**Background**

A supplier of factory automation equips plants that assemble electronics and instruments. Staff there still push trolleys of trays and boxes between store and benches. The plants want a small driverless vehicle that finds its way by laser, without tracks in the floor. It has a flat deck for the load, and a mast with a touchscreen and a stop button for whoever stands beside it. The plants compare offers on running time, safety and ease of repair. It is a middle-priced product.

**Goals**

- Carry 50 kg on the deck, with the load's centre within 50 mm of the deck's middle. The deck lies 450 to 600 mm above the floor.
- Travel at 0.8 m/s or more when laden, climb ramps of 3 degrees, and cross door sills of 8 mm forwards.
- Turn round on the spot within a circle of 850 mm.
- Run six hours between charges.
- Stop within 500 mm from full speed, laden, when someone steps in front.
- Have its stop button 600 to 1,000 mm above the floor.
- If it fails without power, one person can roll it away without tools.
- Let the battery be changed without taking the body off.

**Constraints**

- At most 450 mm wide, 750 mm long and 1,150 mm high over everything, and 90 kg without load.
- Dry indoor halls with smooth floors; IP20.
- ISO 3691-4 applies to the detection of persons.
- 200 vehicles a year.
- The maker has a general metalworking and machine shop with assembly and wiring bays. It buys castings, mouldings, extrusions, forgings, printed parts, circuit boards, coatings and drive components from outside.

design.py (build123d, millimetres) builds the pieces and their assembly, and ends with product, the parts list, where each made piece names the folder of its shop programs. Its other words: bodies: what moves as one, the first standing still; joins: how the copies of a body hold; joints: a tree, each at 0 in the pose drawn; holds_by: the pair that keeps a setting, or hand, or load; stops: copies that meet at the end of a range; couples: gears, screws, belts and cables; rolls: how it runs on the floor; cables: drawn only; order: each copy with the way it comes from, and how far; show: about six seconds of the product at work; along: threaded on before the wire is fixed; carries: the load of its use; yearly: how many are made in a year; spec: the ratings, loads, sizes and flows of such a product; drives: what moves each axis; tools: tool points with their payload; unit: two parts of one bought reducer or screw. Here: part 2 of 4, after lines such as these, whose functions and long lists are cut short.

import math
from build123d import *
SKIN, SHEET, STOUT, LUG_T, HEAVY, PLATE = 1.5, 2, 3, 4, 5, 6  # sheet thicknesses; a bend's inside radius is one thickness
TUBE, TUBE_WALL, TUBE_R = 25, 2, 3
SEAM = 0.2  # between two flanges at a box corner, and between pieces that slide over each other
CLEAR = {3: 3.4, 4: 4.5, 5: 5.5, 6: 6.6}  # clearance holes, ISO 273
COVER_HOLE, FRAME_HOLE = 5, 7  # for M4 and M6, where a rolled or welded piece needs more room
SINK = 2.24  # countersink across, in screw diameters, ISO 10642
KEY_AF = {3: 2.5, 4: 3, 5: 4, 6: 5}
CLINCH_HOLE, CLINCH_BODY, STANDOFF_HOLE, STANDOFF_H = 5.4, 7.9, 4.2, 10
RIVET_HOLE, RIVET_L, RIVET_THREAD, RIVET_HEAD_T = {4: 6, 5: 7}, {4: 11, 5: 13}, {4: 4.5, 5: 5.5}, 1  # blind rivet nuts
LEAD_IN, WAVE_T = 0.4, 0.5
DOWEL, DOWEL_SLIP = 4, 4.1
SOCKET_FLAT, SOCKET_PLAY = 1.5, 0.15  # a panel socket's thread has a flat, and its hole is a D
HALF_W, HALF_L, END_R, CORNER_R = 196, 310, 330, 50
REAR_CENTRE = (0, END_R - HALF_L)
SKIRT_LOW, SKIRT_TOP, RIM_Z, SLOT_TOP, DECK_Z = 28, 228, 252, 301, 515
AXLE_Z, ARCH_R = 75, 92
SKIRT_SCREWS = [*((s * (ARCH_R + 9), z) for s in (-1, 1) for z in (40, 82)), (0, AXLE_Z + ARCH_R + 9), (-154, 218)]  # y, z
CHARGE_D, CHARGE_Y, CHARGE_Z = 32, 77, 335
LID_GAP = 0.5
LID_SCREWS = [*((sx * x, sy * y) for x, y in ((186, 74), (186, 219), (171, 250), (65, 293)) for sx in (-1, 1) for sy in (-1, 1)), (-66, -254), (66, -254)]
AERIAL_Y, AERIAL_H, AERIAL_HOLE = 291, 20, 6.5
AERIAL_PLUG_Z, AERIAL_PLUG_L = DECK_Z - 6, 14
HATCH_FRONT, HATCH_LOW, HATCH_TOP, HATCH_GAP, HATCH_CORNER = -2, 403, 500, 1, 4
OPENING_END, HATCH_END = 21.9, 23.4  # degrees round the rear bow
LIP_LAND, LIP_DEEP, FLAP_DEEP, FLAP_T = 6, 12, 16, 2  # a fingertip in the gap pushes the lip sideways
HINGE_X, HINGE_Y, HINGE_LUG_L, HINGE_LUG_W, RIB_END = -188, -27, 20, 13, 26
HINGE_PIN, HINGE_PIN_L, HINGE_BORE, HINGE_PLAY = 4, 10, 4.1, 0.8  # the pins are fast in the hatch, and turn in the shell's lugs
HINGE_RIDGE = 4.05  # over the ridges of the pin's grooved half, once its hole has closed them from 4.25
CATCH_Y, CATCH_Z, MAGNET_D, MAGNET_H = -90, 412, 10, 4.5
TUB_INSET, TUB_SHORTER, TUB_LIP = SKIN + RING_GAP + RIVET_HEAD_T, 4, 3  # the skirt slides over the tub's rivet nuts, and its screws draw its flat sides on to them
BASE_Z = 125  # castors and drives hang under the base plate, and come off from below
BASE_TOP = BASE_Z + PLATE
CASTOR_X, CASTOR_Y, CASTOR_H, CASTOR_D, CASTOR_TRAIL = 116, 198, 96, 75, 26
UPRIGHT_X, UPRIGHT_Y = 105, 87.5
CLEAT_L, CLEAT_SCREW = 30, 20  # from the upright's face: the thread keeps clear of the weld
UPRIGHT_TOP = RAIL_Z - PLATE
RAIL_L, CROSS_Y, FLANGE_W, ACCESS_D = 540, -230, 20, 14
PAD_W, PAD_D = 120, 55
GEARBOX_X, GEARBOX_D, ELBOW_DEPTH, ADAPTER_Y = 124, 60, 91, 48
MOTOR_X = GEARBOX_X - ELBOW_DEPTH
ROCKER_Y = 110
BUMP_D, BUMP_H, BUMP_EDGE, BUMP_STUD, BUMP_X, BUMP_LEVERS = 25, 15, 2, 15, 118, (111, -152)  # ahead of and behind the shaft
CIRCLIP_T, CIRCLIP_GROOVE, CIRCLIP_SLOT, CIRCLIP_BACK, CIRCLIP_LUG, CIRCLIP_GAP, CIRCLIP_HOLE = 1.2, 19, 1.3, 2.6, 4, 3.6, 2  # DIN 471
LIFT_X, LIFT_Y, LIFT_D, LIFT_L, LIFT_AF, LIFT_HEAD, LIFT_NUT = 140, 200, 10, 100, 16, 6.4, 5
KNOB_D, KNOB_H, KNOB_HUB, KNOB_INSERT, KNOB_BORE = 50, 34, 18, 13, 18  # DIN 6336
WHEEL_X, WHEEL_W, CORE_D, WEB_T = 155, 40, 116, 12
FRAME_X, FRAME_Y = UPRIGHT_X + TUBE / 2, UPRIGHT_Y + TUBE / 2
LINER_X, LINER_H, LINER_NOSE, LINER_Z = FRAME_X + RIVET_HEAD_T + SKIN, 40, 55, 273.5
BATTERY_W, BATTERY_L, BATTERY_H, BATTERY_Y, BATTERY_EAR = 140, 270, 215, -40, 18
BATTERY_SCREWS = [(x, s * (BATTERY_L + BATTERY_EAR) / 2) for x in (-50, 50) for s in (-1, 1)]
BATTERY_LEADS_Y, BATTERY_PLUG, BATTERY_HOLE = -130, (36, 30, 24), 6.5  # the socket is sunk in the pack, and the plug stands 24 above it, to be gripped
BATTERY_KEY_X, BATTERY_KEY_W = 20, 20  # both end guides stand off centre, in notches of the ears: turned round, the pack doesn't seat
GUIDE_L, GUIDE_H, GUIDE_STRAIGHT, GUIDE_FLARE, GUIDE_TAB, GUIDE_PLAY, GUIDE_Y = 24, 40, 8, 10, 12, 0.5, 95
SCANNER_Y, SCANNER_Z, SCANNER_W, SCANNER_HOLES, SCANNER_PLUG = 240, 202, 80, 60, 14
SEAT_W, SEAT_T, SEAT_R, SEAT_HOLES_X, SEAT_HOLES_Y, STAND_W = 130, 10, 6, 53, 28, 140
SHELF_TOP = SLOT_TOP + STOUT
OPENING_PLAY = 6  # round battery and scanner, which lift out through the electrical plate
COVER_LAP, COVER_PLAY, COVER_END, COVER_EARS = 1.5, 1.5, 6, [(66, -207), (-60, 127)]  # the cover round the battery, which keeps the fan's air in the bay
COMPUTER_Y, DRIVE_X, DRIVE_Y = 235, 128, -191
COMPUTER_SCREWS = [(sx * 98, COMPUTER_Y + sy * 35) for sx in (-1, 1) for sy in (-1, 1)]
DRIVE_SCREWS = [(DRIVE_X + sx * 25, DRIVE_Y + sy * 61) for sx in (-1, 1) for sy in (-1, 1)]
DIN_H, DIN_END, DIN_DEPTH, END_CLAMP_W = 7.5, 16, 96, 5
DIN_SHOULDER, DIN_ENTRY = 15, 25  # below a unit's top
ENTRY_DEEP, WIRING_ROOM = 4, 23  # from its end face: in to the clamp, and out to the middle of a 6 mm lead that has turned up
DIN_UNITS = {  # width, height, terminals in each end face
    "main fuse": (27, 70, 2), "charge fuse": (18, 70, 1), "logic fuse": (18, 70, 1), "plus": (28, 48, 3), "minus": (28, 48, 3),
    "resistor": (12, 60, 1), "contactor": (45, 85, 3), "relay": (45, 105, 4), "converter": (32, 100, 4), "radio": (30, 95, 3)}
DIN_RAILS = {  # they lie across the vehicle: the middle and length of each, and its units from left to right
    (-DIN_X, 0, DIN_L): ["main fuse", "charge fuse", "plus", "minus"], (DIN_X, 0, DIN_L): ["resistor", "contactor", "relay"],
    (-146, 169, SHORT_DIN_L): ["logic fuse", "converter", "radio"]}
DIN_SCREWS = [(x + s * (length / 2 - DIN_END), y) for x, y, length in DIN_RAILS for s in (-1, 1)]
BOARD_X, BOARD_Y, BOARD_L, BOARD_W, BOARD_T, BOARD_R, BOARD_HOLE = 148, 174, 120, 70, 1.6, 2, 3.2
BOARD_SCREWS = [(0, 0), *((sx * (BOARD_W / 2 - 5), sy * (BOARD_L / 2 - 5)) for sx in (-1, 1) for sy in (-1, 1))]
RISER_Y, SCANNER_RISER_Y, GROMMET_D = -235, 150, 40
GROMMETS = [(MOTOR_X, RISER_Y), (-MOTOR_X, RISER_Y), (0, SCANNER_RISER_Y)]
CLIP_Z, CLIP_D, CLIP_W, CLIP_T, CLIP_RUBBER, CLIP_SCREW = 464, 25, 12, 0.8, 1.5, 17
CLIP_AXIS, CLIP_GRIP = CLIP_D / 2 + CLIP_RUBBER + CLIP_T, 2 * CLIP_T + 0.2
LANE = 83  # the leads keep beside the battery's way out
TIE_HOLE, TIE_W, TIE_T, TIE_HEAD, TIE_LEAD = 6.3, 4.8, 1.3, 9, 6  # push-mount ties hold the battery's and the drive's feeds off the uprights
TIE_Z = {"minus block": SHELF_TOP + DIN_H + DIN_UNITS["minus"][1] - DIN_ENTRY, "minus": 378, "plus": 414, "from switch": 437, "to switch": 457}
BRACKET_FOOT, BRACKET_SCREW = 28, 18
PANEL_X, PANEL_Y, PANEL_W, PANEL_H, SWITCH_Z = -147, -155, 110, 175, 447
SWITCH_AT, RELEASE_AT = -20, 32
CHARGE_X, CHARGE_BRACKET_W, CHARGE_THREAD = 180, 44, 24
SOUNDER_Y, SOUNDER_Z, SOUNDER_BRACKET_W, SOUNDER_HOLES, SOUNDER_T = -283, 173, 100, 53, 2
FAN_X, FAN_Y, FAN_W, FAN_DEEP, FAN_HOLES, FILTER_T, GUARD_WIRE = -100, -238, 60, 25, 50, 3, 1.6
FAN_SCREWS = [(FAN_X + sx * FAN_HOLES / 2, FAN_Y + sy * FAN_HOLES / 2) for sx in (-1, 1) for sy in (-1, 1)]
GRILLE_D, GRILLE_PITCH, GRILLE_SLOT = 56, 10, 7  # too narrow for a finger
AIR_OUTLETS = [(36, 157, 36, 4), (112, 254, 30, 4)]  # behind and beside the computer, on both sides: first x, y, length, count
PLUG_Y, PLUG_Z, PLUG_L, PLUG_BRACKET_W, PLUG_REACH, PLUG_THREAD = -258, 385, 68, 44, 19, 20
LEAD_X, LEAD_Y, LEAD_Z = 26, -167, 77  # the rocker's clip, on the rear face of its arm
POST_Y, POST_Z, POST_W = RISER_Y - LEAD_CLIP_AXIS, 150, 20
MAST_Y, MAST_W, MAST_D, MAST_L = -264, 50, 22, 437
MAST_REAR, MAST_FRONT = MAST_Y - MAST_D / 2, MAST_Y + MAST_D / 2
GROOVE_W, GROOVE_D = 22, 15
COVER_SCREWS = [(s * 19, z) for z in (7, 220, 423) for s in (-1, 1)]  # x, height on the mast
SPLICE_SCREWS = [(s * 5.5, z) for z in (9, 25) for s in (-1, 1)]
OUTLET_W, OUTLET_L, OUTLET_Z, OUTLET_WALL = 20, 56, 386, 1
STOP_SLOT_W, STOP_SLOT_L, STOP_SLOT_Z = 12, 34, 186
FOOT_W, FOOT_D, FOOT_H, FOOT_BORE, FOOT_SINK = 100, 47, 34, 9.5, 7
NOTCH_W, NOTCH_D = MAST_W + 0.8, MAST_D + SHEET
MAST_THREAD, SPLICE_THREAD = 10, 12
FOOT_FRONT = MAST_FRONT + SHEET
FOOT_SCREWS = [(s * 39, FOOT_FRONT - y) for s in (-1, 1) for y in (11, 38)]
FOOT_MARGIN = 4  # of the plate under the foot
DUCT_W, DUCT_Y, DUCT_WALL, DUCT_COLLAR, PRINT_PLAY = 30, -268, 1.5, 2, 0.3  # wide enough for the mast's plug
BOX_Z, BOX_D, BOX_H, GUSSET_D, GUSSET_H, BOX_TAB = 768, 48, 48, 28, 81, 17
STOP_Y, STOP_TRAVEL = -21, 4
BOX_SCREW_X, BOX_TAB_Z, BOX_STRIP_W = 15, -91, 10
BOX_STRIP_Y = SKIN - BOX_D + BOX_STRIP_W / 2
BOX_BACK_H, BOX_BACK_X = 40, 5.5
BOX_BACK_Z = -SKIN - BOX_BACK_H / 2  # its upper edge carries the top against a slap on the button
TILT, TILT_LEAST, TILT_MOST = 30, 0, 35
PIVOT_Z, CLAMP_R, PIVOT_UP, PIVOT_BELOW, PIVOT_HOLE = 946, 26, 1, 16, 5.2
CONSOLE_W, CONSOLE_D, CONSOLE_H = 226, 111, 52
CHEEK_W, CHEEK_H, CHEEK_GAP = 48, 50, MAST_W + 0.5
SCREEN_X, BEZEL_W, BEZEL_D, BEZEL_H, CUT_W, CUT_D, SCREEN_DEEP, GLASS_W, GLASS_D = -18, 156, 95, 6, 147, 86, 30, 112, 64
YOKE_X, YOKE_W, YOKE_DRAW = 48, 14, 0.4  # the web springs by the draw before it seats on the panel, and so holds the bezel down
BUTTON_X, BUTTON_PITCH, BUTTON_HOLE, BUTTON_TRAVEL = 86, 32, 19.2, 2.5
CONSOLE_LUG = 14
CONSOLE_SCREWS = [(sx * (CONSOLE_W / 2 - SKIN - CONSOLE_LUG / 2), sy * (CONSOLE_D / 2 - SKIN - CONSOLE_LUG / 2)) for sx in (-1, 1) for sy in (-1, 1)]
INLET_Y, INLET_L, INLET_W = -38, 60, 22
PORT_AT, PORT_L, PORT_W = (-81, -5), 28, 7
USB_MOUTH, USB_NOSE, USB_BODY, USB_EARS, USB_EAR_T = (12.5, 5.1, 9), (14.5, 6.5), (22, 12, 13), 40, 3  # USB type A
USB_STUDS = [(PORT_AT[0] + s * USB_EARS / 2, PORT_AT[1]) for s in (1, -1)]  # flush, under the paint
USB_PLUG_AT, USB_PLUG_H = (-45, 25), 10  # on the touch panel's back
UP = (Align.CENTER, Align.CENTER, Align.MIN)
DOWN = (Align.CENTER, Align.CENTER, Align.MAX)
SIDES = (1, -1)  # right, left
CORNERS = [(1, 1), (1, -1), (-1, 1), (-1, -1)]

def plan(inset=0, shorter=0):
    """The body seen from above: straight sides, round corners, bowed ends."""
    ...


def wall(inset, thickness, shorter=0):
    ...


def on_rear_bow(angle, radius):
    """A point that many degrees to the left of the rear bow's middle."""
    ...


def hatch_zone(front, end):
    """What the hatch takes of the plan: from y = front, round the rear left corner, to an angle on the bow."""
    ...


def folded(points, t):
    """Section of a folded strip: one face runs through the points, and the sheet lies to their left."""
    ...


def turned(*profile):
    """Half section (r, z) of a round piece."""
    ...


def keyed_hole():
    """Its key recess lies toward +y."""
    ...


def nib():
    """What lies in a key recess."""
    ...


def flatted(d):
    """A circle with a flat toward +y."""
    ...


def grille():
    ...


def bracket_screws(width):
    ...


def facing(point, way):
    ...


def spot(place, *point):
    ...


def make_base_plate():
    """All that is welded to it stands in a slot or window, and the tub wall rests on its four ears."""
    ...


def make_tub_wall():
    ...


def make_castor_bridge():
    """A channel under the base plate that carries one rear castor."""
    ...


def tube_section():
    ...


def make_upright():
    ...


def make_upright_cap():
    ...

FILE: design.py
def duct(beyond):
    """The cables' way through the deck, grown all round."""
    with BuildSketch() as sketch:
        with Locations((0, DUCT_Y)):
            RectangleRounded(DUCT_W + 2 * beyond, DUCT_W + 2 * beyond, 2 + beyond)
    return sketch.sketch


def mast_holes(d, collar=0):
    with BuildSketch() as sketch:
        with Locations(*FOOT_SCREWS):
            Circle(d / 2)
        add(duct(DUCT_WALL + PRINT_PLAY + collar))
    return sketch.sketch


def make_duct_bush():
    """It guards the mast's leads from the edges of pad, flange and foot plate; its collar lies in the flange."""
    with BuildPart() as bush:
        extrude(duct(DUCT_WALL), LUG_T + STOUT - PRINT_PLAY)
        extrude(duct(DUCT_WALL), -PLATE)
        extrude(duct(DUCT_WALL + DUCT_COLLAR), LUG_T - PRINT_PLAY)
        extrude(duct(0), 2 * PLATE, both=True, mode=Mode.SUBTRACT)
        fillet([edge for k in (0, -1) for edge in bush.faces().sort_by(Axis.Z)[k].inner_wires()[0].edges()], 0.7)
    return bush.part


def make_deck_rail():
    with BuildPart() as rail:
        extrude(Plane.XZ * tube_section(), RAIL_L / 2, both=True)
        with Locations(*[(0, s * UPRIGHT_Y, TUBE / 2) for s in SIDES]):
            CounterBoreHole(FRAME_HOLE / 2, ACCESS_D / 2, TUBE / 2)
    return rail.part


def make_crossmember():
    with BuildPart() as member:
        extrude(Plane.YZ * tube_section(), UPRIGHT_X - TUBE / 2, both=True)
    return member.part


def make_mast_pad():
    with BuildPart() as pad:
        with BuildSketch():
            with Locations((0, CROSS_Y - TUBE / 2 - 1)):
                RectangleRounded(PAD_W, PAD_D, 5, align=(Align.CENTER, Align.MAX))
            add(mast_holes(5), mode=Mode.SUBTRACT)
        extrude(amount=PLATE)
    return pad.part


def round_the_foot(margin):
    with BuildSketch() as sketch:
        with Locations((0, FOOT_FRONT + margin)):
            RectangleRounded(FOOT_W + 2 * margin, 2 * FOOT_D, margin, align=(Align.CENTER, Align.MAX))
    return sketch.sketch


def make_foot_plate():
    """It fills the lid's notch, and stays under the mast when the lid comes off."""
    with BuildPart() as plate:
        with BuildSketch():
            add(plan(SKIN + LID_GAP))
            add(round_the_foot(FOOT_MARGIN), mode=Mode.INTERSECT)
            add(mast_holes(CLEAR[5]), mode=Mode.SUBTRACT)
        extrude(amount=STOUT)
    return plate.part


def make_lid():
    with BuildPart() as lid:
        with BuildSketch():
            add(plan(SKIN + LID_GAP))
            add(round_the_foot(FOOT_MARGIN + LID_GAP), mode=Mode.SUBTRACT)
            with Locations((0, AERIAL_Y)):
                Circle(AERIAL_HOLE / 2, mode=Mode.SUBTRACT)
        extrude(amount=STOUT)
        with Locations(*[(x, y, STOUT) for x, y in LID_SCREWS]):
            CounterSinkHole(CLEAR[3] / 2, SINK * 3 / 2, counter_sink_angle=90)
    return lid.part


def make_hatch():
    rolled = HATCH_END + math.degrees(LIP_LAND / END_R)
    with BuildPart() as hatch:
        with BuildSketch():
            add(wall(0, SKIN))
            add(hatch_zone(HATCH_FRONT - HATCH_GAP, rolled), mode=Mode.INTERSECT)
            with Locations(Location(on_rear_bow(rolled, END_R), -rolled)):
                add(folded([(0, 0), (LIP_LAND, 0), (LIP_LAND, LIP_DEEP)], SKIN))
        extrude(amount=HATCH_TOP - HATCH_LOW - 2 * HATCH_GAP)
        fillet(hatch.edges().filter_by(Axis.X).group_by(Axis.Y)[-1], HATCH_CORNER)
    return hatch.part


def make_hinge_lug(bore):
    with BuildPart() as lug:
        with BuildSketch() as outline:
            Rectangle(HINGE_LUG_W, HINGE_LUG_L)
            fillet(outline.vertices().group_by(Axis.X)[-1], 5)
            Circle(bore / 2, mode=Mode.SUBTRACT)
        extrude(amount=LUG_T)
    return lug.part


def make_shell_lug():
    return make_hinge_lug(HINGE_BORE)


def make_hatch_lug():
    return make_hinge_lug(HINGE_PIN)


def make_hatch_rib():
    """It holds the hatch's bend, and is its upper hinge lug."""
    with BuildPart() as rib:
        with BuildSketch() as outline:
            add(wall(SKIN, HINGE_LUG_W))
            add(hatch_zone(HINGE_Y + HINGE_LUG_L / 2, RIB_END), mode=Mode.INTERSECT)
            fillet(outline.vertices().group_by(Axis.Y)[-1].sort_by(Axis.X)[-1], 5)
            with Locations((HINGE_X, HINGE_Y)):
                Circle(HINGE_PIN / 2, mode=Mode.SUBTRACT)
        extrude(amount=LUG_T)
    return rib.part


def make_catch_plate():
    with BuildPart() as plate:
        with BuildSketch():
            with Locations((0, -8)):
                RectangleRounded(30, 36, 3)
            Circle(MAGNET_D / 2 + 0.1, mode=Mode.SUBTRACT)
        extrude(amount=LUG_T)
    return plate.part


def make_dust_flap():
    """A Z that is stuck inside the shell and closes the finger gap from behind the hatch's lip."""
    edge, back = OPENING_END - 0.2, OPENING_END - 0.2 - math.degrees(FLAP_T / END_R)
    with BuildPart() as flap:
        for inset, depth, start, end in ((SKIN, FLAP_T, edge - 2, edge), (SKIN, FLAP_DEEP, back, edge), (FLAP_DEEP, FLAP_T, back, HATCH_END + 1)):
            with BuildSketch():
                add(wall(inset, depth))
                Polygon(REAR_CENTRE, on_rear_bow(end, 2 * END_R), on_rear_bow(start, 2 * END_R), align=None, mode=Mode.INTERSECT)
            extrude(amount=HATCH_TOP - HATCH_LOW + 4)
    return flap.part


# ---------------------------------------------------------------- electrics

def shelf_nuts():
    brackets = [spot(place, x, y)[:2] for place, width, _ in BRACKETS for x, y in bracket_screws(width)]
    return [*COMPUTER_SCREWS, *DRIVE_SCREWS, *DIN_SCREWS, *brackets, *COVER_EARS]


def make_electrical_plate():
    with BuildPart() as plate:
        with BuildSketch():
            add(plan(SKIN + 2))
            with GridLocations(2 * UPRIGHT_X, 2 * UPRIGHT_Y, 2, 2):
                RectangleRounded(TUBE + 3, TUBE + 3, 3, mode=Mode.SUBTRACT)
            with Locations(*SHELF_SCREWS):
                Circle(FRAME_HOLE / 2, mode=Mode.SUBTRACT)
            with Locations((0, BATTERY_Y)):
                RectangleRounded(BATTERY_W + 2 * OPENING_PLAY, BATTERY_L + 2 * (BATTERY_EAR + OPENING_PLAY), OPENING_PLAY, mode=Mode.SUBTRACT)
            with Locations((0, SCANNER_Y - SCANNER_PLUG / 2)):
                RectangleRounded(SEAT_W + OPENING_PLAY, SCANNER_W + SCANNER_PLUG + OPENING_PLAY, OPENING_PLAY, mode=Mode.SUBTRACT)
            with Locations(*GROMMETS):
                Circle(GROMMET_D / 2, mode=Mode.SUBTRACT)
            with Locations(*shelf_nuts()):
                Circle(CLINCH_HOLE / 2, mode=Mode.SUBTRACT)
            with Locations((FAN_X, FAN_Y)):
                add(grille(), mode=Mode.SUBTRACT)
            with Locations(*FAN_SCREWS):
                Circle(3 / 2, mode=Mode.SUBTRACT)
            for x, y, length, count in AIR_OUTLETS:
                with Locations(*[(s * (x + k * GRILLE_PITCH), y) for s in SIDES for k in range(count)]):
                    SlotOverall(length, GRILLE_SLOT, rotation=90, mode=Mode.SUBTRACT)
            with Locations(*[(BOARD_X + x, BOARD_Y + y) for x, y in BOARD_SCREWS]):
                Circle(STANDOFF_HOLE / 2, mode=Mode.SUBTRACT)
        extrude(amount=STOUT)
    return plate.part


def make_battery_cover():
    with BuildPart() as cover:
        with BuildSketch():
            with Locations((0, BATTERY_Y)):
                RectangleRounded(BATTERY_W + 2 * (OPENING_PLAY + COVER_LAP), BATTERY_L + 2 * (BATTERY_EAR + OPENING_PLAY + COVER_END), 3)
            with Locations(*COVER_EARS):
                Circle(COVER_END)
                Circle(CLEAR[4] / 2, mode=Mode.SUBTRACT)
            with Locations((0, BATTERY_Y)):  # the pack stands up through it
                RectangleRounded(BATTERY_W + 2 * COVER_PLAY, BATTERY_L + 2 * COVER_PLAY, 3, mode=Mode.SUBTRACT)
        extrude(amount=STOUT)
    return cover.part


def angle_bracket(width, height, t):
    """The foot lies along +x on z = 0, and the upright's back at x = 0."""
    with BuildPart() as bracket:
        extrude(Plane.XZ * folded([(0, height), (0, 0), (BRACKET_FOOT, 0)], t), width / 2, both=True)
        with Locations(*bracket_screws(width)):
            Hole(CLEAR[4] / 2)
    return bracket.part


def make_service_panel():
    with BuildPart() as panel:
        add(angle_bracket(PANEL_W, PANEL_H, STOUT))
        with BuildSketch(Plane.YZ):
            with Locations((SWITCH_AT, SWITCH_Z - SHELF_TOP)):
                add(keyed_hole())
            with Locations((RELEASE_AT, SWITCH_Z - SHELF_TOP)):
                Circle(BUTTON_HOLE / 2)
        extrude(amount=STOUT, mode=Mode.SUBTRACT)
    return panel.part


def make_charge_bracket():
    with BuildPart() as bracket:
        add(angle_bracket(CHARGE_BRACKET_W, CHARGE_Z - SHELF_TOP + 24, STOUT))
        with BuildSketch(Plane.YZ):
            with Locations((0, CHARGE_Z - SHELF_TOP)):
                add(flatted(CHARGE_THREAD + 2 * SOCKET_PLAY))
        extrude(amount=STOUT, mode=Mode.SUBTRACT)
    return bracket.part


def make_plug_bracket():
    shelf = PLUG_Z - SHELF_TOP - SHEET
    with BuildPart() as bracket:
        extrude(Plane.XZ * folded([(-2 * PLUG_REACH, shelf), (0, shelf), (0, 0), (BRACKET_FOOT, 0)], SHEET), PLUG_BRACKET_W / 2, both=True)
        with Locations(*bracket_screws(PLUG_BRACKET_W)):
            Hole(CLEAR[4] / 2)
        with BuildSketch(Plane.XY.offset(shelf)):
            with Locations((-PLUG_REACH, 0)):
                add(flatted(PLUG_THREAD + 2 * SOCKET_PLAY))
        extrude(amount=SHEET, mode=Mode.SUBTRACT)
    return bracket.part


def make_sounder_bracket():
    level = SOUNDER_Z - BASE_TOP
    with BuildPart() as bracket:
        add(angle_bracket(SOUNDER_BRACKET_W, level + 36, STOUT))
        with BuildSketch(Plane.YZ):
            with Locations((0, level)):
                add(grille())
                with GridLocations(SOUNDER_HOLES, SOUNDER_HOLES, 2, 2):
                    Circle(3 / 2)
        extrude(amount=STOUT, mode=Mode.SUBTRACT)
    return bracket.part


def make_io_board():
    with BuildPart() as board:
        with BuildSketch():
            RectangleRounded(BOARD_W, BOARD_L, BOARD_R)
            with Locations(*BOARD_SCREWS):
                Circle(BOARD_HOLE / 2, mode=Mode.SUBTRACT)
        extrude(amount=BOARD_T)
    return board.part


def make_battery():
    with BuildPart() as battery:
        Box(BATTERY_W, BATTERY_L, BATTERY_H, align=UP)
        fillet(battery.edges().filter_by(Axis.Z), 5)
        Box(BATTERY_W - 16, BATTERY_L + 2 * BATTERY_EAR, 3, align=UP)
        with Locations(*BATTERY_SCREWS):
            Hole(BATTERY_HOLE / 2)
        with Locations(*[(BATTERY_KEY_X, s * (BATTERY_L + BATTERY_EAR) / 2) for s in SIDES]):
            Box(BATTERY_KEY_W, BATTERY_EAR, 3, align=UP, mode=Mode.SUBTRACT)
        with Locations((0, BATTERY_LEADS_Y - BATTERY_Y, BATTERY_H)):
            Box(*BATTERY_PLUG, align=UP)  # keyed plug, for power and data
        with Locations((0, 0, BATTERY_H)):  # handle
            Box(120, 18, 26, align=UP)
            Box(104, 18, 22, align=UP, mode=Mode.SUBTRACT)
    return battery.part


def make_scanner_housing():
    with BuildPart() as housing:
        with BuildSketch():
            RectangleRounded(SCANNER_W, SCANNER_W, 12)
        extrude(amount=52)
        chamfer(housing.edges().group_by(Axis.Z)[-1], 2)
        with Locations(*[facing((x, -SCANNER_W / 2, 18), (0, -1, 0)) for x in (-8, 8)]):
            Cylinder(6, SCANNER_PLUG, align=UP)  # M12 plugs
        with Locations(Plane.YX):
            with GridLocations(SCANNER_HOLES, SCANNER_HOLES, 2, 2):
                Hole(5 / 2, 8)
    return housing.part


def make_scanner_window():
    with BuildPart() as window:
        revolve(turned((0, 52), (29, 52), (35, 86), (36, 86), (36, 92), (33, 95), (0, 95)), Axis.Z)
    return window.part


def make_computer():
    with BuildPart() as computer:
        Box(180, 110, 52, align=UP)
        with Locations((0, 0, 52)):
            with GridLocations(8, 0, 21, 1):
                Box(5, 110, 12, align=DOWN, mode=Mode.SUBTRACT)  # fins
        Box(210, 90, 2, align=UP)
        with Locations(*[(x, y - COMPUTER_Y) for x, y in COMPUTER_SCREWS]):
            Hole(CLEAR[4] / 2)
        with Locations(*[(x, -55, 20) for x in COMPUTER_PORTS.values()]):
            Box(14, 8, 12, align=(Align.CENTER, Align.MAX, Align.CENTER))
    return computer.part


def make_servo_drive():
    with BuildPart() as drive:
        Box(80, 110, 38, align=UP)
        Box(70, 134, 3, align=UP)
        with Locations(*[(x - DRIVE_X, y - DRIVE_Y) for x, y in DRIVE_SCREWS]):
            Hole(CLEAR[4] / 2)
        with Locations(*[(x, y, 38) for x, y in DRIVE_PORTS.values()]):
            Box(14, 12, 10, align=UP)
    return drive.part


def make_din_rail(length):
    """EN 60715, 35 x 7.5."""
    with BuildPart() as rail:
        with BuildSketch(Plane.XZ):
            Rectangle(27, DIN_H, align=(Align.CENTER, Align.MIN))
            with Locations((0, DIN_H)):
                Rectangle(35, 1, align=(Align.CENTER, Align.MAX))
            with Locations((0, 1)):
                Rectangle(25, DIN_H, align=(Align.CENTER, Align.MIN), mode=Mode.SUBTRACT)
        extrude(amount=length / 2, both=True)
        with GridLocations(0, length - 2 * DIN_END, 1, 2):
            Hole(CLEAR[4] / 2)
    return rail.part


def din_catches():
    with BuildSketch(Plane.XZ) as catches:
        Polygon((17.6, 0), (17.6, -1.1), (16.9, -1.1), (18.4, -4), (20, -4), (20, 0), align=None)
        mirror(about=Plane.YZ)
    return catches.sketch


def make_din_unit(name):
    """A module for the rail, with two catches under it. The leads go into its end faces, and their clamp screws lie in its shoulders."""
    width, height, count = DIN_UNITS[name]
    pitch = width / count
    with BuildPart() as unit:
        Box(DIN_DEPTH, width, height - DIN_SHOULDER, align=UP)
        Box(44, width, height, align=UP)
        extrude(din_catches(), width / 2 - 3, both=True)
        with Locations((0, 0, height - DIN_SHOULDER)):
            with GridLocations(DIN_DEPTH - 16, pitch, 2, count):
                Hole(2.5, 2)
        with Locations((0, 0, height - DIN_ENTRY)):
            with GridLocations(DIN_DEPTH, pitch, 2, count):
                Box(2 * ENTRY_DEEP, min(pitch - 1.5, 8), 8, mode=Mode.SUBTRACT)
    return unit.part


def make_end_clamp():
    with BuildPart() as clamp:
        Box(40, END_CLAMP_W, 28, align=UP)
        extrude(din_catches(), END_CLAMP_W / 2, both=True)
    return clamp.part


def make_main_switch():
    with BuildPart() as switch:
        Cylinder(22, 32, align=DOWN)
        Cylinder(11, 14, align=UP)
        extrude(Rot(0, 0, -90) * nib(), STOUT - 0.5)
        with Locations((10, 0, -32), (-10, 0, -32)):
            Cylinder(5, 12, align=DOWN)  # shrouded studs
        revolve(turned((0, -12), (9.1, -12), (9.1, 0), (4.05, 0), (4.05, 14), (0, 14)), Axis.Z, mode=Mode.SUBTRACT)
    return switch.part


def make_main_switch_cam():
    with BuildPart() as cam:
        revolve(turned((0, -11.9), (9, -11.9), (9, -0.1), (4, -0.1), (4, 24), (0, 24)), Axis.Z)
    return cam.part


def make_main_switch_knob():
    with BuildPart() as knob:
        Cylinder(16, 5, align=UP)
        Box(40, 12, 18, align=UP)
        Cylinder(4, 9.5, align=UP, mode=Mode.SUBTRACT)
    return knob.part


def make_panel_nut(thread, flats, height):
    with BuildPart() as nut:
        with BuildSketch():
            RegularPolygon(flats / 2, 6, major_radius=False)
            Circle(thread / 2, mode=Mode.SUBTRACT)
        extrude(amount=height)
    return nut.part


def make_charge_socket():
    with BuildPart() as socket:
        Cylinder(CHARGE_D / 2 + 3, 13, align=UP)
        extrude(Rot(0, 0, 90) * flatted(CHARGE_THREAD), -20)
        with Locations((0, 0, 13)):
            Hole(11, 10)
            Cylinder(9, 10, align=DOWN)
            with PolarLocations(5, 4):
                Hole(1.5, 10)  # plus, minus and the pilot pair lie sunk
    return socket.part


def make_mast_socket():
    with BuildPart() as socket:
        revolve(turned((0, 0), (13, 0), (13, 3), (11.5, 3), (11.5, 15), (9, 15), (9, 5), (0, 5)), Axis.Z)
        extrude(Rot(0, 0, -90) * flatted(PLUG_THREAD), -14)
    return socket.part


def make_mast_plug():
    with BuildPart() as plug:
        revolve(turned((0, 6), (8.9, 6), (8.9, 15), (11.5, 15), (11.5, 5), (13.5, 5), (13.5, 24), (12, 26), (12, 54), (11, 54), (11, PLUG_L), (0, PLUG_L)), Axis.Z)
    return plug.part


def make_fan():
    with BuildPart() as fan:
        with BuildSketch():
            RectangleRounded(FAN_W, FAN_W, 4)
            Circle(28.5, mode=Mode.SUBTRACT)
            with GridLocations(FAN_HOLES, FAN_HOLES, 2, 2):
                Circle(4.3 / 2, mode=Mode.SUBTRACT)
        extrude(amount=FAN_DEEP)
        Cylinder(14, 23, align=UP)
        with PolarLocations(21, 4):
            Box(16, 3, 3, align=UP)
        with Locations((0, 0, 14)):
            with PolarLocations(20, 7):
                Box(14, 1, 18, rotation=(40, 0, 0))
    return fan.part


def make_fan_filter():
    """A frame round a mesh; the mesh isn't drawn."""
    with BuildPart() as frame:
        with BuildSketch():
            RectangleRounded(FAN_W, FAN_W, 4)
            Circle(GRILLE_D / 2, mode=Mode.SUBTRACT)
            Rectangle(FAN_W, 2)
            Rectangle(2, FAN_W)
            with GridLocations(FAN_HOLES, FAN_HOLES, 2, 2):
                Circle(CLEAR[3] / 2, mode=Mode.SUBTRACT)
        extrude(amount=FILTER_T)
    return frame.part


def make_fan_guard():
    with BuildPart() as guard:
        with BuildSketch():
            for radius in (27, 20, 13, 6):
                Circle(radius + GUARD_WIRE / 2)
                Circle(radius - GUARD_WIRE / 2, mode=Mode.SUBTRACT)
            for turn in (45, -45):
                Rectangle(FAN_HOLES * 2**0.5, GUARD_WIRE, rotation=turn)
            with GridLocations(FAN_HOLES, FAN_HOLES, 2, 2):
                Circle(CLEAR[3] / 2 + GUARD_WIRE)
                Circle(CLEAR[3] / 2, mode=Mode.SUBTRACT)
        extrude(amount=GUARD_WIRE)
    return guard.part


def make_sounder():
    with BuildPart() as sounder:
        with BuildSketch():
            RectangleRounded(66, 66, 6)
            with GridLocations(SOUNDER_HOLES, SOUNDER_HOLES, 2, 2):
                Circle(3.6 / 2, mode=Mode.SUBTRACT)
        extrude(amount=SOUNDER_T)
        revolve(turned((0, -26), (21, -26), (21, -16), (30, -3), (30, 0), (0, 0)), Axis.Z)
        revolve(turned((0, -7), (8, -10), (GRILLE_D / 2, SOUNDER_T), (0, SOUNDER_T)), Axis.Z, mode=Mode.SUBTRACT)
    return sounder.part


def make_grommet(d, panel):
    with BuildPart() as grommet:
        with Locations((0, 0, 1.25), (0, 0, -panel - 1.25)):
            Cylinder(0.6 * d, 2.5)
        fillet(grommet.edges().filter_by(GeomType.CIRCLE), 1)
        Cylinder(d / 2, panel, align=DOWN)
        Hole(0.4 * d)
    return grommet.part


def make_aerial():
    with BuildPart() as aerial:
        revolve(turned((0, -10), (3, -10), (3, 0), (4, 0), (4, 1.5), (1.8, 3), (1.8, AERIAL_H - 3), (2.5, AERIAL_H - 3), (2.5, AERIAL_H), (0, AERIAL_H)), Axis.Z)
    return aerial.part


def make_aerial_plug():
    with BuildPart() as plug:
        with BuildSketch():
            RegularPolygon(4, 6, major_radius=False)
        extrude(amount=-6)
        Cylinder(2.5, AERIAL_PLUG_L, align=DOWN)
        Hole(6 / 2, 4.5)
    return plug.part


# ---------------------------------------------------------------- mast and stop box

def make_mast():
    """A channel, open to the front."""
    rear = Plane((0, -MAST_D / 2, 0), (1, 0, 0), (0, -1, 0))
    with BuildPart() as mast:
        Box(MAST_W, MAST_D, MAST_L, align=UP)
        with Locations((0, MAST_D / 2, 0)):
            Box(GROOVE_W, GROOVE_D, MAST_L, align=(Align.CENTER, Align.MAX, Align.MIN), mode=Mode.SUBTRACT)
        with BuildSketch(rear):
            for z, length, width in ((OUTLET_Z, OUTLET_L, OUTLET_W), (STOP_SLOT_Z, STOP_SLOT_L, STOP_SLOT_W)):
                with Locations((0, z)):
                    SlotOverall(length, width, rotation=90)
            with Locations(*SPLICE_SCREWS):
                Circle(CLEAR[5] / 2)
            with Locations(*[(s * BOX_BACK_X, BOX_Z + BOX_BACK_Z - DECK_Z) for s in SIDES]):
                Circle(CLEAR[4] / 2)
        extrude(amount=-MAST_D, mode=Mode.SUBTRACT)
        with Locations(rear):
            with Locations(*[(s * BOX_SCREW_X, BOX_Z + BOX_TAB_Z - DECK_Z) for s in SIDES]):
                Hole(4 / 2, MAST_THREAD)
        with Locations(*[facing((x, MAST_D / 2, z), (0, 1, 0)) for x, z in COVER_SCREWS]):
            Hole(4 / 2, MAST_THREAD)
        with Locations(*[facing((0, 0, z - DECK_Z), (1, 0, 0)) for z in (PIVOT_Z, PIVOT_Z - CLAMP_R)]):
            Cylinder(5 / 2, MAST_W, mode=Mode.SUBTRACT)
    return mast.part


def make_outlet_bush():
    """It guards the console's leads from the edges of the mast's outlet."""
    with BuildPart() as bush:
        with BuildSketch():
            SlotOverall(OUTLET_L - 2 * SEAM, OUTLET_W - 2 * SEAM, rotation=90)
            offset(amount=-OUTLET_WALL, mode=Mode.SUBTRACT)
        extrude(amount=MAST_D - GROOVE_D)
        fillet([edge for k in (0, -1) for edge in bush.faces().sort_by(Axis.Z)[k].inner_wires()[0].edges()], 0.6)
    return bush.part


def make_mast_cover():
    with BuildPart() as cover:
        with BuildSketch():
            Rectangle(MAST_W, MAST_L, align=(Align.CENTER, Align.MIN))
            with Locations(*COVER_SCREWS):
                Circle(CLEAR[4] / 2, mode=Mode.SUBTRACT)
        extrude(amount=SHEET)
    return cover.part

def make_mast_foot():
    """Its origin is the middle of its front lower edge."""
    with BuildPart() as foot:
        Box(FOOT_W, FOOT_D, FOOT_H, align=(Align.CENTER, Align.MAX, Align.MIN))
        Box(NOTCH_W, NOTCH_D, FOOT_H, align=(Align.CENTER, Align.MAX, Align.MIN), mode=Mode.SUBTRACT)
        with Locations(*[(x, y - FOOT_FRONT, FOOT_H) for x, y in FOOT_SCREWS]):
            CounterBoreHole(CLEAR[5] / 2, FOOT_BORE / 2, FOOT_SINK)
        with Locations(*[facing((x, -NOTCH_D, z), (0, 1, 0)) for x, z in SPLICE_SCREWS]):
            Hole(5 / 2, SPLICE_THREAD)
    return foot.part


def make_stop_box():
    half = MAST_W / 2
    with BuildPart() as box:
        extrude(folded([(-half, 0), (-half, -BOX_D), (half, -BOX_D), (half, 0)], SKIN), -GUSSET_H)
        with BuildSketch(Plane.YZ):
            Polygon((0, -GUSSET_H), (-GUSSET_D, -BOX_H), (-BOX_D, -BOX_H), (-BOX_D, -GUSSET_H), align=None)
            with Locations((-BOX_D, 0)):
                Rectangle(4 * SKIN, 4 * SKIN)  # relief for the top's bend
        extrude(amount=half, both=True, mode=Mode.SUBTRACT)
        extrude(Plane.YZ * folded([(0, 0), (-BOX_D, 0), (-BOX_D, -BOX_H)], SKIN), half - 2 * SKIN, both=True)
        Box(MAST_W - 2 * (SKIN + SEAM), BOX_D - 2 * SKIN, SKIN, align=(Align.CENTER, Align.MAX, Align.MAX))
        extrude(Pos(0, STOP_Y) * keyed_hole(), -SKIN, mode=Mode.SUBTRACT)
    return box.part


def make_box_strip(width, thread, x):
    with BuildPart() as strip:
        with BuildSketch() as outline:
            Rectangle(MAST_W - 2 * SKIN, width)
            fillet(outline.vertices(), 2)
            with GridLocations(2 * x, 0, 2, 1):
                Circle(thread / 2, mode=Mode.SUBTRACT)
        extrude(amount=LUG_T)
    return strip.part


def make_stop_box_back():
    return make_box_strip(BOX_BACK_H, 4, BOX_BACK_X)


def make_stop_box_strip():
    return make_box_strip(BOX_STRIP_W, 3, BOX_SCREW_X)


def make_stop_box_cover():
    """It lies inside the box's rim and between its gussets, flush with their edges, and ends in a tab on the mast."""
    knee = -GUSSET_H
    with BuildPart() as cover:
        extrude(Plane.YZ * folded([(SKIN + 0.5 - BOX_D, -BOX_H), (-GUSSET_D, -BOX_H), (-SKIN, knee + SKIN * (GUSSET_H - BOX_H) / GUSSET_D), (-SKIN, knee - BOX_TAB)], SKIN),
                MAST_W / 2 - SKIN - 2 * SEAM, both=True)
        with Locations(*[(s * BOX_SCREW_X, BOX_STRIP_Y, -BOX_H) for s in SIDES]):
            Cylinder(CLEAR[3] / 2, 4 * SKIN, mode=Mode.SUBTRACT)
        with Locations(*[facing((s * BOX_SCREW_X, 0, BOX_TAB_Z), (0, 1, 0)) for s in SIDES]):
            Hole(CLEAR[4] / 2)
    return cover.part


def make_stop_button_body():
    with BuildPart() as body:
        Cylinder(14, 14, align=UP)
        chamfer(body.edges().group_by(Axis.Z)[-1], 1)
        Cylinder(11, 13, align=DOWN)
        extrude(nib(), SEAM - SKIN)
        with Locations((0, 0, 14)):
            Hole(9.05, 4 + STOP_TRAVEL)
    return body.part


def make_stop_button_head():
    with BuildPart() as head:
        revolve(turned((0, 10), (9, 10), (9, 19), (14.2, 19), (14.2, 13), (15.5, 13), (15.5, 22), (20, 24), (20, 30), (0, 30)), Axis.Z)
        fillet(head.edges().group_by(Axis.Z)[-1], 3)
    return head.part


def make_stop_button_contacts():
    with BuildPart() as contacts:
        with Locations((0, 0, -13)):
            Box(28, 26, 6, align=DOWN)
            with GridLocations(0, 10, 1, 2):
                Box(38, 9.7, 26, align=DOWN)
    return contacts.part


def make_stop_button_nut():
    with BuildPart() as nut:
        Cylinder(14, 6, align=DOWN)
        with PolarLocations(14, 12):
            Hole(1.4)
        Hole(11)
    return nut.part


# ---------------------------------------------------------------- console

def tilt_holes():
    with BuildSketch() as sketch:
        Circle(PIVOT_HOLE / 2)
        SlotArc(CenterArc((0, 0), CLAMP_R, 270 - TILT_MOST, TILT_MOST - TILT_LEAST, mode=Mode.PRIVATE), PIVOT_HOLE)
    return sketch.sketch


def make_console_bracket():
    half = CHEEK_GAP / 2 + SHEET
    with BuildPart() as bracket:
        extrude(Plane.XZ.offset(-PIVOT_UP) * folded([(half, -CHEEK_H), (half, 0), (-half, 0), (-half, -CHEEK_H)], SHEET), CHEEK_W / 2, both=True)
        fillet(bracket.edges().filter_by(Axis.X).group_by(Axis.Z)[0], 4)
        extrude(Plane.YZ.shift_origin((0, PIVOT_UP, -PIVOT_BELOW)) * tilt_holes(), half, both=True, mode=Mode.SUBTRACT)
    return bracket.part


def make_console_back():
    with BuildPart() as back:
        with BuildSketch():
            RectangleRounded(CONSOLE_W, CONSOLE_D, 1)
            with Locations(*CONSOLE_SCREWS):
                Circle(CLEAR[4] / 2, mode=Mode.SUBTRACT)
            with Locations((0, INLET_Y)):
                SlotOverall(INLET_L, INLET_W, mode=Mode.SUBTRACT)
            with Locations(PORT_AT):
                SlotOverall(PORT_L, PORT_W, mode=Mode.SUBTRACT)
            with Locations(*USB_STUDS):
                Circle(3 / 2, mode=Mode.SUBTRACT)
        extrude(amount=STOUT)
    return back.part


def make_usb_socket():
    """Its ears lie on the inside of the console's back, at z = 0, and its mouth is flush with the outside."""
    with BuildPart() as socket:
        with BuildSketch():
            SlotOverall(USB_EARS + 9, 9)
            with GridLocations(USB_EARS, 0, 2, 1):
                Circle(CLEAR[3] / 2, mode=Mode.SUBTRACT)
        extrude(amount=USB_EAR_T)
        Box(*USB_BODY, align=UP)
        Box(*USB_NOSE, STOUT, align=DOWN)
        with Locations((0, 0, -STOUT)):
            Box(*USB_MOUTH, align=UP, mode=Mode.SUBTRACT)
        with Locations((0, 1, 0.4 - STOUT)):
            Box(11.1, 1.8, USB_MOUTH[2], align=UP)  # tongue
    return socket.part


def make_inlet_grommet():
    with BuildPart() as grommet:
        with BuildSketch(Plane.XY.offset(-2), Plane.XY.offset(STOUT)):
            SlotOverall(INLET_L + 5, INLET_W + 5)
        extrude(amount=2)
        fillet(grommet.edges(), 0.8)
        with BuildSketch():
            SlotOverall(INLET_L, INLET_W)
        extrude(amount=STOUT)
        with BuildSketch():
            SlotOverall(INLET_L - 5, INLET_W - 5)
        extrude(amount=2 * STOUT, both=True, mode=Mode.SUBTRACT)
    return grommet.part


def make_console_housing():
    """A folded tray, open below; its origin is the middle of its face."""
    skirt, w, d = CONSOLE_H - STOUT, CONSOLE_W / 2, CONSOLE_D / 2
    with BuildPart() as housing:
        extrude(Plane.YZ * folded([(d, -skirt), (d, 0), (-d, 0), (-d, -skirt)], SKIN), w - 2 * SKIN, both=True)
        extrude(Plane.XZ * folded([(w, -skirt), (w, 0), (-w, 0), (-w, -skirt)], SKIN), d - 2 * SKIN, both=True)
        with Locations((0, 0, -2 * SKIN)):  # the flanges close the corners only below the bends
            with GridLocations(0, CONSOLE_D - SKIN, 1, 2):
                Box(CONSOLE_W, SKIN, skirt - 2 * SKIN, align=DOWN)
            with GridLocations(CONSOLE_W - SKIN, 0, 2, 1):
                Box(SKIN, CONSOLE_D - 2 * (SKIN + SEAM), skirt - 2 * SKIN, align=DOWN)
        with BuildSketch():
            with Locations((SCREEN_X, 0)):
                RectangleRounded(CUT_W, CUT_D, 1)
            with Locations((BUTTON_X, 0)):
                with GridLocations(0, BUTTON_PITCH, 1, 3):
                    Circle(BUTTON_HOLE / 2)
        extrude(amount=-SKIN, mode=Mode.SUBTRACT)
    return housing.part


def make_console_lug():
    with BuildPart() as lug:
        with BuildSketch():
            RectangleRounded(CONSOLE_LUG, CONSOLE_LUG, 1)
            Circle(4 / 2, mode=Mode.SUBTRACT)
        extrude(amount=LUG_T)
    return lug.part


def make_screen_yoke():
    half, leg = CUT_D / 2 + 2 * SKIN + 1, SCREEN_DEEP + YOKE_DRAW
    with BuildPart() as yoke:
        extrude(Plane.YZ * folded([(-half, leg), (-half, 0), (half, 0), (half, leg)], SKIN), YOKE_W / 2, both=True)
        Hole(CLEAR[4] / 2)
    return yoke.part


def make_touch_panel():
    with BuildPart() as panel:
        with BuildSketch():
            RectangleRounded(BEZEL_W, BEZEL_D, 3)
        extrude(amount=BEZEL_H)
        fillet(panel.edges().group_by(Axis.Z)[-1], 1.5)
        with BuildSketch():
            RectangleRounded(CUT_W - 1, CUT_D - 1, 2)
        extrude(amount=-SCREEN_DEEP)
        with BuildSketch(Plane.XY.offset(BEZEL_H)):
            Rectangle(GLASS_W + 12, GLASS_D + 10)
        with BuildSketch(Plane.XY.offset(BEZEL_H - 2)):
            Rectangle(GLASS_W, GLASS_D)
        loft(mode=Mode.SUBTRACT)
        with Locations((0, 0, BEZEL_H)):
            Box(GLASS_W, GLASS_D, 4, align=DOWN, mode=Mode.SUBTRACT)
        with Locations(*[facing((s * YOKE_X, 0, -SCREEN_DEEP), (0, 0, -1)) for s in SIDES]):
            Hole(4 / 2, 8)
        with Locations(*[(x - SCREEN_X, y, -SCREEN_DEEP) for x, y in SCREEN_PORTS.values()]):
            Box(12, 8, 5, align=DOWN)  # plugs for supply and network
        with Locations((USB_PLUG_AT[0] - SCREEN_X, USB_PLUG_AT[1], -SCREEN_DEEP)):
            Box(16, 8, USB_PLUG_H, align=DOWN)  # angled plug of the USB socket's lead
    return panel.part


def make_touch_glass():
    with BuildPart() as glass:
        Box(GLASS_W, GLASS_D, 2, align=UP)
    return glass.part


def make_button_body():
    with BuildPart() as body:
        Cylinder(11, 2, align=UP)
        chamfer(body.edges().group_by(Axis.Z)[-1], 0.8)
        Cylinder(9.5, 16, align=DOWN)
        Cylinder(8.5, 30, align=DOWN)
        with Locations((0, 0, -30)):
            with GridLocations(4.75, 0, 3, 1):
                Box(0.5, 2.8, 7, align=DOWN)
        with Locations((0, 0, 2)):
            Hole(7.35, 2.5 + BUTTON_TRAVEL)
    return body.part


def make_button_nut():
    with BuildPart() as nut:
        with BuildSketch(Plane.XY.offset(-SHEET)):
            RegularPolygon(11, 6, major_radius=False)
            Circle(9.54, mode=Mode.SUBTRACT)
        extrude(amount=-3)
    return nut.part


def make_button_cap():
    with BuildPart() as cap:
        with Locations((0, 0, -0.5)):
            Cylinder(7.25, 2.8, align=UP)
        fillet(cap.edges().group_by(Axis.Z)[-1], 0.25)
        revolve(turned((4.8, 2), (5.8, 2), (5.8, 3), (4.8, 3)), Axis.Z, mode=Mode.SUBTRACT)  # ring round the middle
    return cap.part


# ---------------------------------------------------------------- standard parts

def make_screw(head, d, length):
    """ISO 4762 cap, ISO 7380 button or ISO 10642 countersunk; z = 0 is the face that bears, or the countersunk head's top."""
    r, key = d / 2, KEY_AF[d] - {"cap": 0, "button": 0.5 if d < 5 else 1, "sunk": 0.5 if d < 5 else 1}[head]
    wide, high = {"cap": ({3: 5.5, 4: 7, 5: 8.5, 6: 10}[d] / 2, d), "button": (min(0.95 * d, 5.25), 0.55 * d), "sunk": (SINK * r, 0)}[head]
    crown = {"cap": [(r, 0), (wide, 0), (wide, 0.9 * high), (wide - 0.1 * d, high)],
             "button": [(r, 0), (wide, 0), (wide, 0.15 * high), (0.88 * wide, 0.45 * high), (0.68 * wide, 0.78 * high), (0.45 * wide, high)],
             "sunk": [(r, r - wide), (wide, 0)]}[head]
    with BuildPart() as screw:
        revolve(turned((0, -length), (r - 0.4, -length), (r, 0.4 - length), *crown, (0, high)), Axis.Z)
        with BuildSketch(Plane.XY.offset(high)):
            RegularPolygon(key / 2, 6, major_radius=False)
        extrude(amount=-0.4 * d, mode=Mode.SUBTRACT)
    return screw.part


def make_hex_bolt():
    """ISO 4017; z = 0 is the face that bears."""
    r, flat = LIFT_D / 2, LIFT_AF / 2
    with BuildPart() as bolt:
        with BuildSketch():
            RegularPolygon(flat, 6, major_radius=False)
        extrude(amount=LIFT_HEAD)
        revolve(turned((0, 0), (flat + 2, 0), (flat + 2, LIFT_HEAD - 1.5), (flat - 0.1, LIFT_HEAD), (0, LIFT_HEAD)), Axis.Z, mode=Mode.INTERSECT)
        revolve(turned((0, -LIFT_L), (r - 0.6, -LIFT_L), (r, 0.6 - LIFT_L), (r, 0), (0, 0)), Axis.Z)
    return bolt.part


def make_star_knob():
    with BuildPart() as knob:
        with BuildSketch(Plane.XY.offset(KNOB_H / 2)) as star:
            Circle(KNOB_D / 2)
            with PolarLocations(0.56 * KNOB_D, 7):
                Circle(0.15 * KNOB_D, mode=Mode.SUBTRACT)
            fillet(star.vertices(), 3)
        extrude(amount=KNOB_H / 2)
        with Locations((0, 0, KNOB_H - 0.9 * KNOB_D)):
            Sphere(0.9 * KNOB_D, mode=Mode.INTERSECT)
        fillet(knob.faces().sort_by(Axis.Z)[-1].edges(), 1.5)
        Cylinder(KNOB_HUB / 2, KNOB_H / 2, align=UP)
        Cylinder(KNOB_INSERT / 2, KNOB_BORE + 1, align=UP, mode=Mode.SUBTRACT)
    return knob.part


def make_star_knob_insert():
    with BuildPart() as insert:
        Cylinder(KNOB_INSERT / 2, KNOB_BORE + 1, align=UP)
        Cylinder(LIFT_D / 2, KNOB_BORE, align=UP, mode=Mode.SUBTRACT)
    return insert.part


def make_circlip():
    """DIN 471, as it sits in its groove; its gap lies at -y."""
    inner, across = CIRCLIP_GROOVE / 2, (CIRCLIP_GAP + CIRCLIP_LUG) / 2
    down = math.sqrt((inner + CIRCLIP_LUG - CIRCLIP_HOLE)**2 - across**2)
    with BuildPart() as ring:
        with BuildSketch() as outline:
            with Locations((0, 0.2 * CIRCLIP_BACK)):
                Circle(inner + 0.8 * CIRCLIP_BACK)
            with Locations(*[(s * across, -0.6 * inner) for s in SIDES]):
                Rectangle(CIRCLIP_LUG, inner + CIRCLIP_LUG, align=(Align.CENTER, Align.MAX))
            Circle(inner + CIRCLIP_LUG, mode=Mode.INTERSECT)
            Circle(inner, mode=Mode.SUBTRACT)
            Rectangle(CIRCLIP_GAP, inner + 2 * CIRCLIP_LUG, align=(Align.CENTER, Align.MAX), mode=Mode.SUBTRACT)
            fillet(outline.vertices(), 0.15 * CIRCLIP_BACK)
            with Locations(*[(s * across, -down) for s in SIDES]):
                Circle(CIRCLIP_HOLE / 2, mode=Mode.SUBTRACT)
        extrude(amount=CIRCLIP_T)
    return ring.part


def make_stud():
    """Self-clinching; z = 0 is its flush head."""
    with BuildPart() as stud:
        Cylinder(3 / 2, 10, align=UP)
        chamfer(stud.edges().group_by(Axis.Z)[-1], 0.35)
    return stud.part


def make_dowel(length):
    with BuildPart() as dowel:
        Cylinder(DOWEL / 2, length, align=UP)
        chamfer(dowel.edges().filter_by(GeomType.CIRCLE), 0.4)
    return dowel.part


def make_hinge_pin():
    """ISO 8745, as driven into its hole: grooved above z = 0, and plain below."""
    with BuildPart() as pin:
        Cylinder(HINGE_PIN / 2, HINGE_PIN_L / 2, align=DOWN)
        Cylinder(HINGE_RIDGE / 2, HINGE_PIN_L / 2, align=UP)
        rims = pin.edges().filter_by(GeomType.CIRCLE).sort_by(Axis.Z)
        chamfer([rims[0], rims[-1]], LEAD_IN)
        with PolarLocations(HINGE_PIN / 2, 3):
            Box(0.6, 0.4, HINGE_PIN_L / 2, align=UP, mode=Mode.SUBTRACT)
    return pin.part


def make_clinch_nut():
    with BuildPart() as nut:
        Cylinder(CLINCH_BODY / 2, 2, align=UP)
        Cylinder(CLINCH_HOLE / 2, 0.9, align=DOWN)
        Hole(4 / 2)
    return nut.part


def make_rivet_nut(d):
    """As sold, before its neck is folded."""
    body, below = RIVET_HOLE[d] - 0.1, RIVET_L[d] - RIVET_HEAD_T
    with BuildPart() as nut:
        Cylinder((RIVET_HOLE[d] + 3) / 2, RIVET_HEAD_T, align=UP)
        Cylinder(body / 2, below, align=DOWN)
        chamfer(nut.faces().sort_by(Axis.Z)[0].edges(), 0.4)
        with Locations((0, 0, -0.6)):
            with PolarLocations(body / 2, 24):  # straight knurl
                Box(0.3, 0.06 * body, below - 0.6, align=DOWN, mode=Mode.SUBTRACT)
        Hole(d / 2)
        with Locations((0, 0, RIVET_THREAD[d] - below)):
            Cylinder({4: 4.7, 5: 5.6}[d] / 2, RIVET_L[d], align=UP, mode=Mode.SUBTRACT)
    return nut.part


def make_clip_band(axis, screw):
    """The bundle runs along y, that high over x = 0, and the screw stands at +x."""
    r, bend, end = axis - CLIP_T / 2, 1.5 + CLIP_T / 2, screw + 6
    upper = CLIP_GRIP - CLIP_T / 2
    fall = math.asin((axis - upper - bend) / (r + bend))
    heel, turn = (r + bend) * math.cos(fall), math.degrees(fall)
    with BuildPart() as band:
        with BuildLine(Plane.XZ) as path:
            Line((end, CLIP_T / 2), (0, CLIP_T / 2))
            CenterArc((0, axis), r, -90, -270 - turn)
            CenterArc((heel, upper + bend), bend, 180 - turn, 90 + turn)
            Line((heel, upper), (end, upper))
        with BuildSketch(Plane((end, 0, CLIP_T / 2), (0, 1, 0), (-1, 0, 0))):
            Rectangle(CLIP_W, CLIP_T)
        sweep(path=path.line)
        with Locations((screw, 0)):
            Cylinder(5.3 / 2, 10, mode=Mode.SUBTRACT)
        fillet(band.edges().filter_by(Axis.Z).group_by(Axis.X)[-1], 0.4 * CLIP_W)
    return band.part


def make_clip_liner(axis, run, wrap):
    with BuildPart() as liner:
        with BuildSketch(Plane.YZ) as channel:
            with Locations((0, -0.8)):
                Rectangle(CLIP_W + 2.4, CLIP_T + CLIP_RUBBER + 0.8, align=(Align.CENTER, Align.MIN))
            with Locations((0, CLIP_T / 2)):
                Rectangle(CLIP_W + 0.1, CLIP_T + 0.1, mode=Mode.SUBTRACT)
            with Locations((0, -0.5)):
                Rectangle(CLIP_W - 4, 1.2, mode=Mode.SUBTRACT)
        extrude(amount=run)
        revolve(channel.sketch, Axis((0, 0, axis), (0, 1, 0)), wrap)
        split(bisect_by=Plane.XY)
    return liner.part


def make_feed_tie():
    """Closed round a lead that runs along y; its arrowhead has snapped in behind the wall, whose face is z = 0."""
    axis, catch = UPRIGHT_X - TUBE / 2 - LANE, -TUBE_WALL - 0.1
    with BuildPart() as tie:
        with BuildSketch(Plane.XZ):
            Polygon((1.8, 0), (1.8, -7), (2.2, -7), (3.3, catch), (2.7, catch), (2.7, 0), align=None)
            mirror(about=Plane.YZ)
        extrude(amount=1.5, both=True)
        Box(TIE_HEAD, TIE_HEAD, axis - TIE_LEAD / 2 - TIE_T / 2, align=UP)
        with Locations(facing((0, 0, axis), (0, 1, 0))):
            Cylinder(TIE_LEAD / 2 + TIE_T, TIE_W)
            Cylinder(TIE_LEAD / 2, TIE_W, mode=Mode.SUBTRACT)
    return tie.part


def make_magnet():
    with BuildPart() as magnet:
        Cylinder(MAGNET_D / 2, MAGNET_H, align=UP)
    return magnet.part


# ---------------------------------------------------------------- places

COMPUTER_PORTS = {"supply": -78, "radio": -61, "scanner": -44, "battery": 23, "screen": 40, "drive": 58, "board": 76}
DRIVE_PORTS = {"right motor": (16, -33), "left motor": (16, -9), "right encoder": (-28, -33), "left encoder": (-28, -49),
               "plus": (-28, 42), "minus": (-28, 20), "logic": (-1, 42), "bus": (-1, 20), "safety": (26, 42)}
STRANDS = {"supply": (-5.5, MAST_FRONT - 3.5), "buttons": (0, MAST_FRONT - 3.5), "network": (5.5, MAST_FRONT - 3.5), "stop": (0, MAST_FRONT - 9.5)}  # in the mast's duct
SCREEN_PORTS = {"supply": (-12, INLET_Y + 2), "network": (16, INLET_Y + 5)}

PANEL = Location((PANEL_X, PANEL_Y, SHELF_TOP), (0, 0, 180))
CHARGER = Location((CHARGE_X, CHARGE_Y, SHELF_TOP), (0, 0, 180))
PLUG_BRACKET = Location((0, PLUG_Y - PLUG_REACH, SHELF_TOP), (0, 0, -90))
BRACKETS = [(PANEL, PANEL_W, STOUT), (CHARGER, CHARGE_BRACKET_W, STOUT), (PLUG_BRACKET, PLUG_BRACKET_W, SHEET)]
PLUG = Location((0, PLUG_Y, PLUG_Z))
FAN = Location((FAN_X, FAN_Y, SHELF_TOP + FILTER_T))
SOUNDER_BRACKET = Location((0, SOUNDER_Y, BASE_TOP), (0, 0, 90))
SOUNDER = Location((0, SOUNDER_Y + STOUT + SOUNDER_T, SOUNDER_Z), (90, 0, 0))
SWITCH = Location((PANEL_X, PANEL_Y - SWITCH_AT, SWITCH_Z), (0, -90, 0))
RELEASE = Location((PANEL_X - STOUT, PANEL_Y - RELEASE_AT, SWITCH_Z), (0, -90, 0))
SOCKET = Location((CHARGE_X, CHARGE_Y, CHARGE_Z), (0, 90, 0))
BOARD = Location((BOARD_X, BOARD_Y, SLOT_TOP + STANDOFF_H))
BATTERY = Location((0, BATTERY_Y, BASE_TOP))
GUIDES = [*(Location((sx * (BATTERY_W / 2 + GUIDE_PLAY), BATTERY_Y + sy * GUIDE_Y), 90 - 90 * sx) for sx, sy in CORNERS),
          *(Location((BATTERY_KEY_X, BATTERY_Y + s * (BATTERY_L / 2 + GUIDE_PLAY)), 90 * s) for s in SIDES)]
SEAT = Location((0, SCANNER_Y, SCANNER_Z - SEAT_T))
BOX = Location((0, MAST_REAR, BOX_Z))
STOP = BOX * Pos(0, STOP_Y, 0)
CONSOLE = Location((0, MAST_Y, PIVOT_Z), (TILT, 0, 0)) * Pos(0, -PIVOT_UP, PIVOT_BELOW)
FACE = CONSOLE * Pos(0, 0, CONSOLE_H)
BUTTONS = [FACE * Pos(BUTTON_X, k * BUTTON_PITCH, 0) for k in (1, 0, -1)]
TILT_SEATS = [facing((s * (CHEEK_GAP / 2 + SHEET), MAST_Y, z), (s, 0, 0)) for z in (PIVOT_Z, PIVOT_Z - CLAMP_R) for s in SIDES]
HALVES = [Rot(0, 0, 0), Rot(0, 0, 180)]
GEARBOXES = [Location((s * GEARBOX_X, 0, AXLE_Z), (0, 90 * s, 0)) for s in SIDES]
MOTORS = [Location((s * MOTOR_X, -ADAPTER_Y, AXLE_Z), (-90, 0, 0)) for s in SIDES]
WHEELS = [Location((s * WHEEL_X, 0, AXLE_Z), (0, 90 * s, 0)) for s in SIDES]
CASTORS = [Location((sx * CASTOR_X, sy * CASTOR_Y, CASTOR_H)) for sx, sy in CORNERS]
ROCKERS = [Location((0, 0, AXLE_Z), (0, turn, 0)) for turn in (0, 180)]
BUMP_STOPS = [(s * BUMP_X, ROCKER_Y + lever) for s in SIDES for lever in BUMP_LEVERS]
LIFTS = [(s * LIFT_X, LIFT_Y) for s in SIDES]
UPRIGHTS = [(sx * UPRIGHT_X, sy * UPRIGHT_Y) for sx, sy in CORNERS]
OUTWARD = [Location((x, y), 0 if x > 0 else 180) for x, y in UPRIGHTS]
SHELF_SCREWS = [(sx * (FRAME_X + CLEAT_SCREW), sy * UPRIGHT_Y) for sx, sy in CORNERS]
ACROSS = Rot(0, 0, 90)
SKIRT_NUTS = [facing((s * (HALF_W - TUB_INSET), y, z), (s, 0, 0)) for s in SIDES for y, z in SKIRT_SCREWS]
LINER_NUTS = [facing((sx * FRAME_X, sy * UPRIGHT_Y, LINER_Z), (sx, 0, 0)) for sx, sy in CORNERS]
CLIP_NUTS = [Location((FRAME_X, s * UPRIGHT_Y, CLIP_Z), (0, -90, 0)) * Rot(180, 0, 0) for s in SIDES]
CLIPS = [nut * Pos(-CLIP_SCREW, 0, RIVET_HEAD_T) for nut in CLIP_NUTS]
LEAD_CLIPS = [Location(Plane((s * x, y, z), (s, 0, 0), (0, way, 0))) for x, y, z, way in ((LEAD_X, LEAD_Y, LEAD_Z, -1), (MOTOR_X, POST_Y, POST_Z, 1)) for s in SIDES]
TIED = {"minus block": [(-1, 1)], "minus": [(1, 1), (1, -1)], "plus": [(1, 1), (-1, 1)], "from switch": [(-1, -1)], "to switch": [(-1, -1)]}  # the uprights that each feed passes
TIES = [Location((s * (UPRIGHT_X - TUBE / 2), sy * UPRIGHT_Y, TIE_Z[feed]), (0, -90 * s, 0)) for s in SIDES for feed, corners in TIED.items() for sx, sy in corners if sx == s]
USB = CONSOLE * Pos(*PORT_AT, STOUT)
HATCH_Z = HATCH_LOW + HATCH_GAP
RIB_Z = HATCH_TOP - HATCH_GAP - LUG_T
SHELL_LUGS = [Pos(HINGE_X, HINGE_Y, z) for z in (HATCH_Z - LUG_T, RIB_Z + LUG_T + HINGE_PLAY)]
FLIP = Rot(180, 0, 0)


def copies(piece, places):
    return [place * piece for place in places]


def level(points, z):
    return [Pos(x, y, z) for x, y in points]


def row_length(row):
    return sum(DIN_UNITS[name][0] + SEAM for name in row)


def on_rail(name):
    (x, y, _), row = next(rail for rail in DIN_RAILS.items() if name in rail[1])
    return Pos(x - row_length(row) / 2 + row_length(row[:row.index(name)]) + row_length([name]) / 2, y, SHELF_TOP + DIN_H) * ACROSS


def on_shaft(s, x):
    """A place on the rockers' shaft that looks outward, with its x upward."""
    return Location(Plane((s * x, ROCKER_Y, AXLE_Z), (0, 0, 1), (s, 0, 0)))


if __name__ == "__main__":
    skin_screw = make_screw("button", 4, 12)
    button_body, button_cap, button_nut = make_button_body(), make_button_cap(), make_button_nut()
    assembly = Compound(children=[
        Pos(0, 0, BASE_Z) * make_base_plate(),  # Base plate-1
        Pos(0, 0, SKIRT_LOW) * make_tub_wall(),  # Tub wall-1
        *copies(make_castor_bridge(), CASTORS[1::2]),  # Castor bridge
        *copies(make_upright(), [place * Pos(0, 0, BASE_Z) for place in OUTWARD]),  # Upright
        *copies(make_upright_cap(), level(UPRIGHTS, UPRIGHT_TOP)),  # Upright cap
